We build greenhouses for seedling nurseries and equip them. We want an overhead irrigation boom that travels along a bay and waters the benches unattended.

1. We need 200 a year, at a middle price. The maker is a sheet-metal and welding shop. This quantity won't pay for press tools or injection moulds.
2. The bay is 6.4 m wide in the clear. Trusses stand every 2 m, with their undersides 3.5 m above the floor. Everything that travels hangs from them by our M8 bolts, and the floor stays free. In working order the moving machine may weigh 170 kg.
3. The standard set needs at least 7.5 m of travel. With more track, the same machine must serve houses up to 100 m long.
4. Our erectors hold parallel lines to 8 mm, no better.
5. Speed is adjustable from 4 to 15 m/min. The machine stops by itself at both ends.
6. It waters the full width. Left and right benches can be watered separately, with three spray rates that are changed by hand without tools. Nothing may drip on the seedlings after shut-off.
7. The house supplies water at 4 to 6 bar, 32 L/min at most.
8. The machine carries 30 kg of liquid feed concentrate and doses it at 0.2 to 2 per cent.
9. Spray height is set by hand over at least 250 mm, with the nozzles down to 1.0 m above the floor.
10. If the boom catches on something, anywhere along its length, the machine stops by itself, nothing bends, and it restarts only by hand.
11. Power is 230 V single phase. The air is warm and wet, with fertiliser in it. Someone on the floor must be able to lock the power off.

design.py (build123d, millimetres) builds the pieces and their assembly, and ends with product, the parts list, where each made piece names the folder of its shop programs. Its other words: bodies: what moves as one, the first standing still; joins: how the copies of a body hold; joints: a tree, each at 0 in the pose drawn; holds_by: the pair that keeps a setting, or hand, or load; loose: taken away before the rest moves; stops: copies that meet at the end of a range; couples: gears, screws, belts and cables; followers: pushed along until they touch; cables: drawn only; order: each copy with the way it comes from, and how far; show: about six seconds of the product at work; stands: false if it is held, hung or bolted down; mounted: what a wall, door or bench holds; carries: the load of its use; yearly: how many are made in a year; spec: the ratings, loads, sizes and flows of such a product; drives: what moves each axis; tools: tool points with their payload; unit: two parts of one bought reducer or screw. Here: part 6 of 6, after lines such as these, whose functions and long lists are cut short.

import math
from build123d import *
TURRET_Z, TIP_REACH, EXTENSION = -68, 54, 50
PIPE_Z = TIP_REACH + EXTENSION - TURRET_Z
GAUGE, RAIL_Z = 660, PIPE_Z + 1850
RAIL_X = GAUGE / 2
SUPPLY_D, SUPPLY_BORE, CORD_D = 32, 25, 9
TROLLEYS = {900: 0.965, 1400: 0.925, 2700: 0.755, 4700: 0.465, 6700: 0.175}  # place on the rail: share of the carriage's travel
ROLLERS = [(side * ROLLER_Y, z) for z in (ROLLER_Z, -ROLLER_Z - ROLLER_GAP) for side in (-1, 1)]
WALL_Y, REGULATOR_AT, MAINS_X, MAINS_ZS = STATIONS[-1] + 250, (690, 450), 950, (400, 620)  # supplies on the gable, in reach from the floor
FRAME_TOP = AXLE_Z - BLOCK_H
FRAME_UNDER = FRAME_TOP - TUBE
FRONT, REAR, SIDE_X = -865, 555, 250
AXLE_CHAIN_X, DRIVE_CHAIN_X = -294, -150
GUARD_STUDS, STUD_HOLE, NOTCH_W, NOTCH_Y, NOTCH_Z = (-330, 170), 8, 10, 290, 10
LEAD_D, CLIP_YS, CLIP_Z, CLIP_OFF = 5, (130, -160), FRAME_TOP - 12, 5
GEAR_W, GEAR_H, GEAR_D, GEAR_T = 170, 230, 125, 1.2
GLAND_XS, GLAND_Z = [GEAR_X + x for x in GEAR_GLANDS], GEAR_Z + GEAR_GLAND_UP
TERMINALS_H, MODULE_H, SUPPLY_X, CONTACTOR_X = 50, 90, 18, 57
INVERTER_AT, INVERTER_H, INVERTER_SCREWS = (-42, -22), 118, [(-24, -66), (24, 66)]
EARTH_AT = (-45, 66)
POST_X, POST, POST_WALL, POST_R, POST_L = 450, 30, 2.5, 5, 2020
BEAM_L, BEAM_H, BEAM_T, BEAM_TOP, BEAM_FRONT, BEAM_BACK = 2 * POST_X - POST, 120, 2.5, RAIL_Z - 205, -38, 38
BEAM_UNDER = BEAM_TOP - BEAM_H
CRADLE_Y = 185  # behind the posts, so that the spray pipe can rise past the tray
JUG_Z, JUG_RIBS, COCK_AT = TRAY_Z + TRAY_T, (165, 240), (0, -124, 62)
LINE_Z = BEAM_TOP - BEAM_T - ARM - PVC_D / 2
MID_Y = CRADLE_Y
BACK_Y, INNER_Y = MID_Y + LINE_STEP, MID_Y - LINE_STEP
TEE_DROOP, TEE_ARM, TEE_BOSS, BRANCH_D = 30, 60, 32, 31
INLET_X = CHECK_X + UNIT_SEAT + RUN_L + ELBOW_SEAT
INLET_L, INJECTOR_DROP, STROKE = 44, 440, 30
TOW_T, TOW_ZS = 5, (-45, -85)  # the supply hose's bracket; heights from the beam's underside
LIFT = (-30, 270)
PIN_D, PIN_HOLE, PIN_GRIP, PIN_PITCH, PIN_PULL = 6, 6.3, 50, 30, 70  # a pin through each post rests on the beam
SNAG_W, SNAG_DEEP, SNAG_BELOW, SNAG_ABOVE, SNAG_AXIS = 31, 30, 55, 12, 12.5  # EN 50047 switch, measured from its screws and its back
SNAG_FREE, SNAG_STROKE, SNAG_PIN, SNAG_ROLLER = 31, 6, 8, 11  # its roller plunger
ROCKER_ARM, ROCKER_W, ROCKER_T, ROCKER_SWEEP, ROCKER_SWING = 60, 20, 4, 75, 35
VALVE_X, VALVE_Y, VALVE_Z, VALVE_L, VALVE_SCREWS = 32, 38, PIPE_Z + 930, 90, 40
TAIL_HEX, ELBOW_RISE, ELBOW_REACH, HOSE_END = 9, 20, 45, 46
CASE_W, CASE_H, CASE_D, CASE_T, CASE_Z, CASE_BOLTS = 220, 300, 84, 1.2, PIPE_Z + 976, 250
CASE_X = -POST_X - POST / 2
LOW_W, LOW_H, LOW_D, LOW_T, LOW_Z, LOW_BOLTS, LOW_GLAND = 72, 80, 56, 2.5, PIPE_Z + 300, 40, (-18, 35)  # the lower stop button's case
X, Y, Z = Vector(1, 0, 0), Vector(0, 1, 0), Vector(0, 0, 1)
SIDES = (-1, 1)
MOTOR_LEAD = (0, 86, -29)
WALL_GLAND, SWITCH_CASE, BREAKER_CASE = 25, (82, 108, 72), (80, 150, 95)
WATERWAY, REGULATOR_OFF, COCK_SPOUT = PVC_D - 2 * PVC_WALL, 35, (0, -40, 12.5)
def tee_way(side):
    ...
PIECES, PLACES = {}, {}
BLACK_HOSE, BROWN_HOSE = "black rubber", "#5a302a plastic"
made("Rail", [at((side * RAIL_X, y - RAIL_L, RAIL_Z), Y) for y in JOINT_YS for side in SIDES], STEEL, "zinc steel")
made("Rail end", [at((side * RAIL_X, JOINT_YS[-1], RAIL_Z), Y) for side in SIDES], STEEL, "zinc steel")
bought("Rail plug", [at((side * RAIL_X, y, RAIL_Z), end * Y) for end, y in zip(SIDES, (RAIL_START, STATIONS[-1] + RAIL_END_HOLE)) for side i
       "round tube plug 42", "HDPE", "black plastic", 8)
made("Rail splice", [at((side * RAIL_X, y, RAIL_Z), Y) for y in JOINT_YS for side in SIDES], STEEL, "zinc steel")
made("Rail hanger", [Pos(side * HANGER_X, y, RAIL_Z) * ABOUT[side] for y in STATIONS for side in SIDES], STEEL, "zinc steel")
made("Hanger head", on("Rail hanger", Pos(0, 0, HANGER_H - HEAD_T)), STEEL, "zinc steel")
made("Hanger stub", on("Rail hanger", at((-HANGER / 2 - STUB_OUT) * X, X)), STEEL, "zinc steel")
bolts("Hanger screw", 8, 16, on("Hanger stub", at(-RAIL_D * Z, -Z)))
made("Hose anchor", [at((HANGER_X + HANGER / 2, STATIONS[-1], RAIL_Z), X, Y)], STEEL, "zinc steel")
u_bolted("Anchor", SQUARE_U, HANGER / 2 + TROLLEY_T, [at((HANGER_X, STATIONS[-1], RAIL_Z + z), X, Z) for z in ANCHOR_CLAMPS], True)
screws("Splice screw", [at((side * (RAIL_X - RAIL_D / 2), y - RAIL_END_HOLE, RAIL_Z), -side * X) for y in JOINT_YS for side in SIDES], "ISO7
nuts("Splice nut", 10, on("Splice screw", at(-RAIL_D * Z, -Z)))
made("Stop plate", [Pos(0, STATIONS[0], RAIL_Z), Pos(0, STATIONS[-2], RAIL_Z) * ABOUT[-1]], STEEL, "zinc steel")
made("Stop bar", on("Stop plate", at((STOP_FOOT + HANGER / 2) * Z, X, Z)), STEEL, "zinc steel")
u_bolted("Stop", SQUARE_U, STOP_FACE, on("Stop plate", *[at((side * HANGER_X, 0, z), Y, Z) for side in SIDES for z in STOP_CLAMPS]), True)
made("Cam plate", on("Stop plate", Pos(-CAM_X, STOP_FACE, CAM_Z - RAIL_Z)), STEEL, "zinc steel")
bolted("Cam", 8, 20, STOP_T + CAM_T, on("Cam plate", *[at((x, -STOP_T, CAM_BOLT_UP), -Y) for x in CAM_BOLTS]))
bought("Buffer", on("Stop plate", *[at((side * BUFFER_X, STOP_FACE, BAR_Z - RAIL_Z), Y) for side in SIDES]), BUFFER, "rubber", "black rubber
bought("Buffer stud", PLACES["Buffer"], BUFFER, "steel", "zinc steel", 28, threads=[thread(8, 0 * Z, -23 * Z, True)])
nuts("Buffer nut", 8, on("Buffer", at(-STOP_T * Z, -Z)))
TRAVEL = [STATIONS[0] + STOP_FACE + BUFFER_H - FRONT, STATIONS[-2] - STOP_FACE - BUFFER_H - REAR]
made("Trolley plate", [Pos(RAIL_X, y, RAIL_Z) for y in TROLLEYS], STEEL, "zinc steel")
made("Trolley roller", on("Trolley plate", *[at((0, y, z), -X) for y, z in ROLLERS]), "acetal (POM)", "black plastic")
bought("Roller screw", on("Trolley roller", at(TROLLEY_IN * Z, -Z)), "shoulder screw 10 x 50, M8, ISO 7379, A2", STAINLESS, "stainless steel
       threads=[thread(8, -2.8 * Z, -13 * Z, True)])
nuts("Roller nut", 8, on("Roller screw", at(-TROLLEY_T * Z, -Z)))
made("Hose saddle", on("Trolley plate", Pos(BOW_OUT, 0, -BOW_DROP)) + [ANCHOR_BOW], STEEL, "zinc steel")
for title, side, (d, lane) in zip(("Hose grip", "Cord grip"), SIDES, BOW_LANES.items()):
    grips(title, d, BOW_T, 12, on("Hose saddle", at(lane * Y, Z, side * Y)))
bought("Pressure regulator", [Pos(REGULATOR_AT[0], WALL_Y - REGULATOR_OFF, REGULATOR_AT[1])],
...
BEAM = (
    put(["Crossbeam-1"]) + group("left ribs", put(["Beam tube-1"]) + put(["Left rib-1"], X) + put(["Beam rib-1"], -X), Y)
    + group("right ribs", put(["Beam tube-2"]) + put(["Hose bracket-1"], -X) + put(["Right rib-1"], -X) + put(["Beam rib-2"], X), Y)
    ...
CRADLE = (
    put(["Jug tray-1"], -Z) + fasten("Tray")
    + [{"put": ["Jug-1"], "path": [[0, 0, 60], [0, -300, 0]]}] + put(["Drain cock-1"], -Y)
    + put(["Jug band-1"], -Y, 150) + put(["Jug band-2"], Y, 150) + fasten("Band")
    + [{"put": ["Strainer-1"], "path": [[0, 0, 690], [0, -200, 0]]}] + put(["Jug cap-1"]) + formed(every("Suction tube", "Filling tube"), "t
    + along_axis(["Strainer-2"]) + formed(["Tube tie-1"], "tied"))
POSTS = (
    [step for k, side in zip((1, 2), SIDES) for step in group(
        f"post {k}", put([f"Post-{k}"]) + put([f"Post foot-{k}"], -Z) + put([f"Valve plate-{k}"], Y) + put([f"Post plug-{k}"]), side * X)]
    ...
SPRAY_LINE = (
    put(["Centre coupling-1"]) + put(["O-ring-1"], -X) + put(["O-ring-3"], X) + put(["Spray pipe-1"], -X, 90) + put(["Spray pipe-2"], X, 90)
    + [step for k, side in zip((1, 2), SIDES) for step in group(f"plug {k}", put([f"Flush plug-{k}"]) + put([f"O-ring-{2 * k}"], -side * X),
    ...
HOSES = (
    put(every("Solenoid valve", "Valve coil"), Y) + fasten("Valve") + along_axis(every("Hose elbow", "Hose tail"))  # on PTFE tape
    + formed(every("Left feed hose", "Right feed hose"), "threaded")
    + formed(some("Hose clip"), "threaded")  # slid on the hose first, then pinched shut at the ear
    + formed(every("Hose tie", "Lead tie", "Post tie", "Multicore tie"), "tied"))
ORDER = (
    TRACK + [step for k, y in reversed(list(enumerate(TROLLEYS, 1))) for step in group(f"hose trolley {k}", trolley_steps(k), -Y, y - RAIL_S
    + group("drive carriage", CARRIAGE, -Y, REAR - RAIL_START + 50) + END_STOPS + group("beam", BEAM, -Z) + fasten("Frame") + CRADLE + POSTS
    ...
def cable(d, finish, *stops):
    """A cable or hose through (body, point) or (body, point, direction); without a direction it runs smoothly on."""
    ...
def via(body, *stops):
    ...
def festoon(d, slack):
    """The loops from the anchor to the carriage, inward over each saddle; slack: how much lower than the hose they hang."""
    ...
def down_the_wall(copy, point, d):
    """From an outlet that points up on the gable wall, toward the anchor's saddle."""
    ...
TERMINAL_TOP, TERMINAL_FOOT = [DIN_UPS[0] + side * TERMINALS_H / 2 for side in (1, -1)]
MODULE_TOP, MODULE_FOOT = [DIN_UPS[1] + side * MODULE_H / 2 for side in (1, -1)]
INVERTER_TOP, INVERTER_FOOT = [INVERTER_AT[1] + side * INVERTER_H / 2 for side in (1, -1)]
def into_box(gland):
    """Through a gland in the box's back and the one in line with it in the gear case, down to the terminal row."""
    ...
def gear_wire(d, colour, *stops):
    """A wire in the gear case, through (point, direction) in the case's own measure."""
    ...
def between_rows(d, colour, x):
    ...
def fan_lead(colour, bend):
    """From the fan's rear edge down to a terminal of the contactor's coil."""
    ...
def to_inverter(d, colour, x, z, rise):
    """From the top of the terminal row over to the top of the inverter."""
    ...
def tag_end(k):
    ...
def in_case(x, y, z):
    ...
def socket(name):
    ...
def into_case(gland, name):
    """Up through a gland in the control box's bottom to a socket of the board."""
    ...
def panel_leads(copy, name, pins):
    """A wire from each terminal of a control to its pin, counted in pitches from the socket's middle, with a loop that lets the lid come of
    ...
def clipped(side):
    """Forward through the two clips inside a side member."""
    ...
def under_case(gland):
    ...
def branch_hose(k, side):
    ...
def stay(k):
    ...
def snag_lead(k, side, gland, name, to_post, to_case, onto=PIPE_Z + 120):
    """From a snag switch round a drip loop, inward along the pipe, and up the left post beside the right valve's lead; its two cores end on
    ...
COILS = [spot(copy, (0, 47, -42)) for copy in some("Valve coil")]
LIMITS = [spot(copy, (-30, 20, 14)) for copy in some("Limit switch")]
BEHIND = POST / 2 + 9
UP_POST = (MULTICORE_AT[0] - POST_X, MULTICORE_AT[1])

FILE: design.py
# Water, 4 to 6 bar from the house > regulator, 3.5 bar > festoon > check valve > ball valve > filter > injector > tee > solenoid valves
# 230 V, 6 A, from the house > main switch > breaker (30 mA), both on the gable wall > festoon cord (3 x 1.5 mm2) > terminal row in the gear case.
#   Terminal row > contactor > inverter (2.5 A out) > motor (1.4 A in delta, 2.1 A peak; 4 x 0.75 mm2 with earth). Terminal row > power supply.
#   Earth: from the breaker's case to the track; by the cord to the terminal row, and from there to the power supply, to the inverter and on to the motor,
#   and to the stud of the gear case; a strap bonds the case's stand to the drive box.
# 24 V, 2.5 A, from the power supply to the terminal row, and by the multicore (12 x 0.5 mm2) to J1 of the board.
#   Emergency stop: J4, in series with the contactor's coil (0.15 A), whose low side the board drives through J1.
#   Snag switches: J8 and J9, by leads of 2 x 0.5 mm2. Their NC contacts (0.9 A) lie in series with the emergency stop: either one drops the contactor
#     and shuts the valves, and the board leaves them so until the start button is pressed.
#   Lower stop: the left snag switch's lead runs through its case, where one core is cut and led over its NC contact; the lead is drawn whole.
#   The gear case's fan (0.08 A) lies across the contactor's coil, so it runs whenever the inverter has power.
#   Inverter: forward, reverse and speed from J1. The limit switches' NC contacts break forward and reverse at the terminal row.
#   Limit switches (NO contacts) and pulse sensor: their own leads to the terminal row, then inputs on J1.
#   If the slip hub slips, the sensor's pulses cease, and the board drops the contactor and shuts the valves within half a second.
#   Solenoid valves, 0.33 A each, shut without power: J2 and J3.
# 5 V, 0.5 A, from the board's converter: controller, selector, start button and speed knob (J5), display (J6).
CABLES = [
    # Supply hose, the two arched branch hoses, the jug's drain, and the four stays
    cable(SUPPLY_D, BLACK_HOSE, *down_the_wall("Supply hose end-2", HOSE_END * Z, SUPPLY_D), *festoon(SUPPLY_D, 0),
          *via("carriage", ((INLET_X, BACK_Y, BEAM_UNDER + TOW_ZS[1] - 40), Z), (spot("Supply hose end-1", HOSE_END * Z), Z))),
    *[branch_hose(k, side) for k, side in zip((1, 2), SIDES)],
    cable(7, "#d9d4c8 plastic", *via("carriage", *[(spot("Drain cock-1", COCK_SPOUT) - drop * Z, -Z) for drop in (0, 180)])),
    *map(stay, (1, 2, 3, 4)),
    # Mains
    cable(CORD_D, "black rubber", *via("track", (spot("Main switch-1", (0, SWITCH_CASE[1] / 2 + 22, WALL_GLAND)), Z),
                                       (spot("Breaker-1", (0, -BREAKER_CASE[1] / 2 - 22, WALL_GLAND)), Z))),
    cable(CORD_D, "black rubber", *down_the_wall("Breaker-1", (0, BREAKER_CASE[1] / 2 + 22, WALL_GLAND), CORD_D), *festoon(CORD_D, 35),
          *via("carriage", (285, 320, 1420), (260, 340, BEAM_TOP), *[(spot("Frame gland-1", z * Z), -Y) for z in (28, -12)]), *into_box(0)),
    between_rows(4, "brown", CONTACTOR_X + 5),
    between_rows(4, "brown", SUPPLY_X + 12),
    gear_wire(3, "brown", ((CONTACTOR_X - 5, MODULE_FOOT, 35), -Y), ((CONTACTOR_X - 18, MODULE_FOOT - 12, 40), -X), ((-15, MODULE_FOOT - 12, 65), -X),
              ((-30, INVERTER_FOOT, 70), Y)),
    cable(7, "black rubber", *via("carriage", (in_gear(INVERTER_AT[0] - 4, INVERTER_TOP, 50), Z),
                                  *[(spot("Gear gland-6", z * Z), -X) for z in (-9, 26)], (spot("Motor-1", MOTOR_LEAD), -Y))),
    # Protective earth
    to_inverter(3, "green", 8, 20, 16),
    between_rows(3, "green", SUPPLY_X + 4),
    gear_wire(3, "green", ((EARTH_AT[0] + 18, EARTH_AT[1], GEAR_T + 2.5), X), ((0, TERMINAL_TOP + 12, 14), X), ((14, TERMINAL_TOP, 16), -Y)),
    cable(3, "green plastic", *via("carriage", (tag_end(2), Z), (tag_end(3) + Vector(8, -65, 45), Y), (tag_end(3), -Z))),
    cable(4, "green plastic", *via("track", (spot("Breaker-1", (25, BREAKER_CASE[1] / 2, WALL_GLAND)), Z), (MAINS_X - 60, WALL_Y - 60, RAIL_Z - 450),
                                   (tag_end(4) + Vector(70, 20, -55), -X), (tag_end(4), Z))),
    # 24 V and signals in the drive box
    between_rows(4, "blue", SUPPLY_X - 6),
    between_rows(4, "blue", CONTACTOR_X - 10),
    fan_lead("red", 22),
    fan_lead("black", 16),
    to_inverter(4, "grey", 10, 34, 22),
    cable(LEAD_D, "black rubber", *via("carriage", (LIMITS[0], Y), (-SIDE_X + 30, -520, FRAME_TOP + 10), (-SIDE_X + 35, -440, FRAME_UNDER), (-100, -335, GLAND_Z)),
          *into_box(4)),
    cable(LEAD_D, "black rubber", *via("carriage", (LIMITS[1], -Y), (SIDE_X - 28, 205, FRAME_TOP + 18), *clipped(1), (SIDE_X - 75, -290, FRAME_UNDER)),
          *into_box(1)),
    cable(LEAD_D, "black rubber", *via("carriage", (spot("Pulse sensor-1", (0, 0, -28)), -Y), (AXLE_CHAIN_X, NOTCH_Y + 20, FRAME_TOP + NOTCH_Z + 12),
                                       *[(spot("Lead grommet-1", z * Z), X) for z in (-3, 3)], (-SIDE_X + 32, NOTCH_Y - 45, FRAME_TOP + 5),
                                       *clipped(-1), (-SIDE_X + 120, -290, FRAME_UNDER)), *into_box(3)),
    # Multicore, over the beam's left end and down the post
    cable(CORD_D, "black rubber", *reversed([(body, p, -Vector(way)) for body, p, way in into_case(0, "J1")]),
          *via("boom", (CASE_X - 14, 52, CASE_Z - CASE_H / 2 - 75), ((UP_POST[0], BEHIND, CASE_Z - CASE_H / 2 - 30), Z),
               ((*UP_POST, CASE_Z + CASE_H / 2), Z), ((*UP_POST, CASE_Z + CASE_H / 2 + 30), Z)),
          *via("carriage", (-POST_X + 10, 150, BEAM_UNDER - 250), (-POST_X + 35, 0, BEAM_UNDER - 110), (-POST_X + 30, BEAM_FRONT - 12, BEAM_UNDER), (-POST_X + 90, BEAM_FRONT - 12, BEAM_UNDER + 62),
               (-SIDE_X - 20, BEAM_FRONT - 25, BEAM_TOP - 5), (-100, -230, GLAND_Z - 70)), *into_box(2)),
    # Valves: the right one's lead runs down the left post, along the pipe and up the right post
    cable(LEAD_D, "black rubber", *via("boom", (COILS[0], -Z), (COILS[0].X - 5, 80, COILS[0].Z - 100), under_case(1)), *into_case(1, "J2")),
    cable(LEAD_D, "black rubber", *via("boom", (COILS[1], -Z), ((POST_X, LEAD_BEHIND, VALVE_Z - 250), -Z), ((POST_X, LEAD_BEHIND, PIPE_Z + 90), -Z),
                                  ((POST_X - 90, 34, PIPE_Z + 16), -X), ((90 - POST_X, 34, PIPE_Z + 16), -X), ((-POST_X, LEAD_BEHIND, PIPE_Z + 90), Z),
                                  ((-POST_X, LEAD_BEHIND, CASE_Z - 380), Z), (CASE_X - 15, BEHIND, CASE_Z - 290)), *into_case(2, "J3")),
    # Snag switches
    *snag_lead(1, -1, 3, "J8", [(-POST_X - 35, 50, PIPE_Z + 15), (-POST_X - 47, 60, PIPE_Z + 115),
                                *[(spot("Lower stop case-1", (LOW_GLAND[0], end * (LOW_H / 2 + 34), LOW_GLAND[1])), Z) for end in SIDES]],
               [(CASE_X - 15, LEAD_BEHIND, CASE_Z - 340)], CASE_Z - 430),
    *snag_lead(2, 1, 4, "J9", [((POST_X, LEAD_CLEAR[0], PIPE_Z + LEAD_CLEAR[1]), -X), *[((x, 34 + LEAD_PITCH, PIPE_Z + 16), -X) for x in (250, 110 - POST_X)]],
               [(-POST_X, BEHIND + 6, CASE_Z - 375), (CASE_X - 45, BEHIND, CASE_Z - 330)]),
    # The lid's controls
    *panel_leads("Emergency stop-1", "J4", (-0.5, 0.5)),
    *panel_leads("Mode selector-1", "J5", (1.5, -1.5, 2.5)),

    *panel_leads("Start button-1", "J5", (0.5, -1.5)),
    *panel_leads("Speed knob-1", "J5", (-2.5, -1.5, -0.5)),
    cable(3, "grey plastic", *via("boom", (spot("Display-1", -20 * Z), X),
                                  *[in_case(*p) for p in ((-50, 90, 50), (-75, 120, 45), (25, 125, 45), (42, 70, 42))], (socket("J6"), X))),
]

product = {
    "name": "Greenhouse overhead irrigation boom",
    "yearly": 200,

    "pieces": PIECES,
    "bodies": BODIES,
    "joins": JOINS,
    "joints": [
        {"name": "travel", "type": "slide", "on": "track", "moves": "carriage", "at": [0, 0, RAIL_Z], "axis": [0, 1, 0], "range": TRAVEL},
        hinge("front axle", "carriage", "Axle-1"),
        hinge("rear axle", "carriage", "Axle-2"),
        hinge("output", "carriage", "Output shaft-1"),
        hinge("rotor", "carriage", "Motor rotor-1"),
        hinge("front limit", "carriage", "Switch lever-1", range=[0, 70]),
        hinge("rear limit", "carriage", "Switch lever-2", range=[0, 70]),
        hinge("shut-off", "carriage", "Valve handle-1", range=[0, 90], holds_by=["Valve handle-1", "Ball valve-1"]),
        {"name": "dosing", "type": "slide", "on": "carriage", "moves": "piston", "at": [0, MID_Y, LINE_Z], "axis": [0, 0, 1],
         "range": [0, STROKE], "holds_by": "load"},
        {"name": "boom height", "type": "slide", "on": "carriage", "moves": "boom", "at": [0, 0, BEAM_UNDER], "axis": [0, 0, 1],
         "range": list(LIFT), "holds_by": ["Post U-bolt-1", "Post-1"]},
        *[{"name": f"height pin {k}", "type": "slide", "on": "boom", "moves": f"height pin {k}", "at": list(spot(copy)), "axis": axis_of(copy),
           "range": [0, PIN_PULL], "loose": True} for k, copy in enumerate(some("Height pin"), 1)],
        # The pull of its two stays keeps a rocker in the middle; it turns as boom and posts spring back, which are drawn rigid
        *[hinge(f"rocker {k}", "boom", copy, range=[-ROCKER_SWING, ROCKER_SWING], holds_by="load") for k, copy in enumerate(some("Stay rocker"), 1)],
        *[hinge(f"fork {k}", f"rocker {(k + 1) // 2}", copy, range=[-ROCKER_SWING, ROCKER_SWING], holds_by="load") for k, copy in enumerate(some("Stay fork"), 1)],
        *[{"name": f"snag plunger {k}", "type": "slide", "on": "boom", "moves": f"snag plunger {k}", "at": list(spot(copy, (0, SNAG_FREE, SNAG_AXIS))),
           "axis": axis_of(copy, -Y), "range": [0, SNAG_STROKE]} for k, copy in enumerate(some("Snag plunger"), 1)],
        *[hinge(f"turret {k}", "boom", f"Turret-{k}", holds_by=[f"Turret-{k}", f"Holder body-{k}"]) for k in HOLDER_NUMBERS],
        # A trolley also swings about the rail, and hangs plumb by its weight
        *[{"name": f"trolley {k}", "type": "slide", "on": "track", "moves": f"trolley {k}", "at": [RAIL_X, y, RAIL_Z], "axis": [0, 1, 0],
           "range": [end * share for end in TRAVEL]} for k, (y, share) in enumerate(TROLLEYS.items(), 1)],
        *[hinge(f"roller {k}", f"trolley {(k - 1) // len(ROLLERS) + 1}", copy) for k, copy in enumerate(some("Trolley roller"), 1)],
    ],
    "stops": [
        {"joint": "travel", "at": TRAVEL[0], "between": ["End bar-1", "Buffer-1"]},
        {"joint": "travel", "at": TRAVEL[1], "between": ["End bar-2", "Buffer-3"]},
        {"joint": "boom height", "at": LIFT[0], "between": ["Spreader U-bolt-1", "Crossbeam-1"]},
        {"joint": "boom height", "at": LIFT[1], "between": ["Lift stop nut-1", "Crossbeam-1"]},
        *[{"joint": "dosing", "at": end, "between": ["Injector piston-1", "Injector-1"]} for end in (0, STROKE)],
        *[{"joint": f"rocker {k}", "at": side * ROCKER_SWING, "between": [f"Stay rocker-{k}", f"Stay anchor-{k}"]} for k in (1, 2) for side in SIDES],
        *[{"joint": f"snag plunger {k}", "at": end, "between": [f"Snag plunger-{k}", f"Snag switch-{k}"]} for k in (1, 2) for end in (0, SNAG_STROKE)],
    ],
    "couples": [
        {"follows": "front axle", "drive": "travel", "between": ["Wheel tread-1", "Rail-1"], "friction": True},
        {"follows": "rear axle", "drive": "front axle", "between": ["Sprocket-2", "Sprocket-1"], "belt": "Axle chain-1"},
        {"follows": "output", "drive": "front axle", "between": ["Slip hub-1", "Sprocket-3"], "belt": "Drive chain-1"},
        {"follows": "rotor", "drive": "output", "ratio": 25, "between": ["Reducer worm-1", "Reducer wheel-1"], "unit": True},
        # The hose tows the trolleys out one by one and the carriage pushes them back; here each takes an even share
        *[{"follows": f"trolley {k}", "drive": "travel", "ratio": share, "cable": True} for k, share in enumerate(TROLLEYS.values(), 1)],
    ],
    "followers": [
        *[{"joint": name, "between": [f"Switch lever-{k}", f"Cam plate-{k}"], "toward": -1} for k, name in ((1, "front limit"), (2, "rear limit"))],
        *[{"joint": f"snag plunger {k}", "between": [f"Snag plunger-{k}", f"Stay rocker-{k}"], "toward": -1} for k in (1, 2)],
    ],
    "drives": [{"joint": "travel", "by": ["Motor-1", "Motor rotor-1"], "rated": 290, "peak": 335, "speed": 250}],
    "tools": [{"on": "Jug tray-1", "at": [0, CRADLE_Y, JUG_Z], "payload_kg": 30}, {"on": "Centre coupling-1", "at": [0, 0, PIPE_Z], "payload_kg": 10}],
    "cables": CABLES,
    "order": ORDER,
    "show": [
        {"move": {"travel": -1500, "dosing": STROKE}, "seconds": 2},
        {"move": {"height pin 1": PIN_PULL, "height pin 2": PIN_PULL}, "seconds": 0.3},
        {"move": {"boom height": 7 * PIN_PITCH, "dosing": 0, **{f"turret {k}": 240 for k in HOLDER_NUMBERS}}, "seconds": 1.5},
        {"move": {"travel": 3000, "dosing": STROKE}, "seconds": 3},
        {"move": {"travel": 0, "boom height": 0, "dosing": 0}, "seconds": 2},
        {"move": {"height pin 1": 0, "height pin 2": 0}, "seconds": 0.3},
    ],
    # A boom that meets something at its middle or at a post gets what the slip hub passes; beyond the posts, a snag switch stops the drive first.
    # The blow right at a post is not among these loads, and is still to be worked out.
    "carries": [{"on": ["Jug tray-1"], "newtons": 300}, {"on": some("Post foot"), "newtons": 100},
                {"on": ["Centre coupling-1"], "newtons": 335, "way": [0, 1, 0]}, {"on": ["Flush plug-2"], "newtons": 90, "way": [0, 1, 0]}],
    "stands": False,
    "mounted": some("Hanger head") + ON_WALL,
    "spec": {
        "grams": 198000,
        "volts": 230,
        "watts": 400,
        # Solenoid valves and drip stops are drawn open, as while spraying
        "flows": [
            {"of": "water", "bar": 6, "in": list(spot("Inlet tail-1", 38 * Z)), "out": list(spot("Hose tee-1", tee_way(1) * (TEE_ARM - 5))),
             "open": {"shut-off": 0}, "shut": {"shut-off": 90}, "bore": 6},
            *[{"of": "water", "bar": 3.5, "in": list(spot(f"Hose elbow-{k}", (ELBOW_REACH - 5, 0, ELBOW_RISE))),
               "out": list(spot(f"Green tip-{tip}", (TIP_REACH - 5) * Z)), "bore": 1} for k, tip in ((1, 1), (2, len(HOLDERS)))],
        ],
    },
}
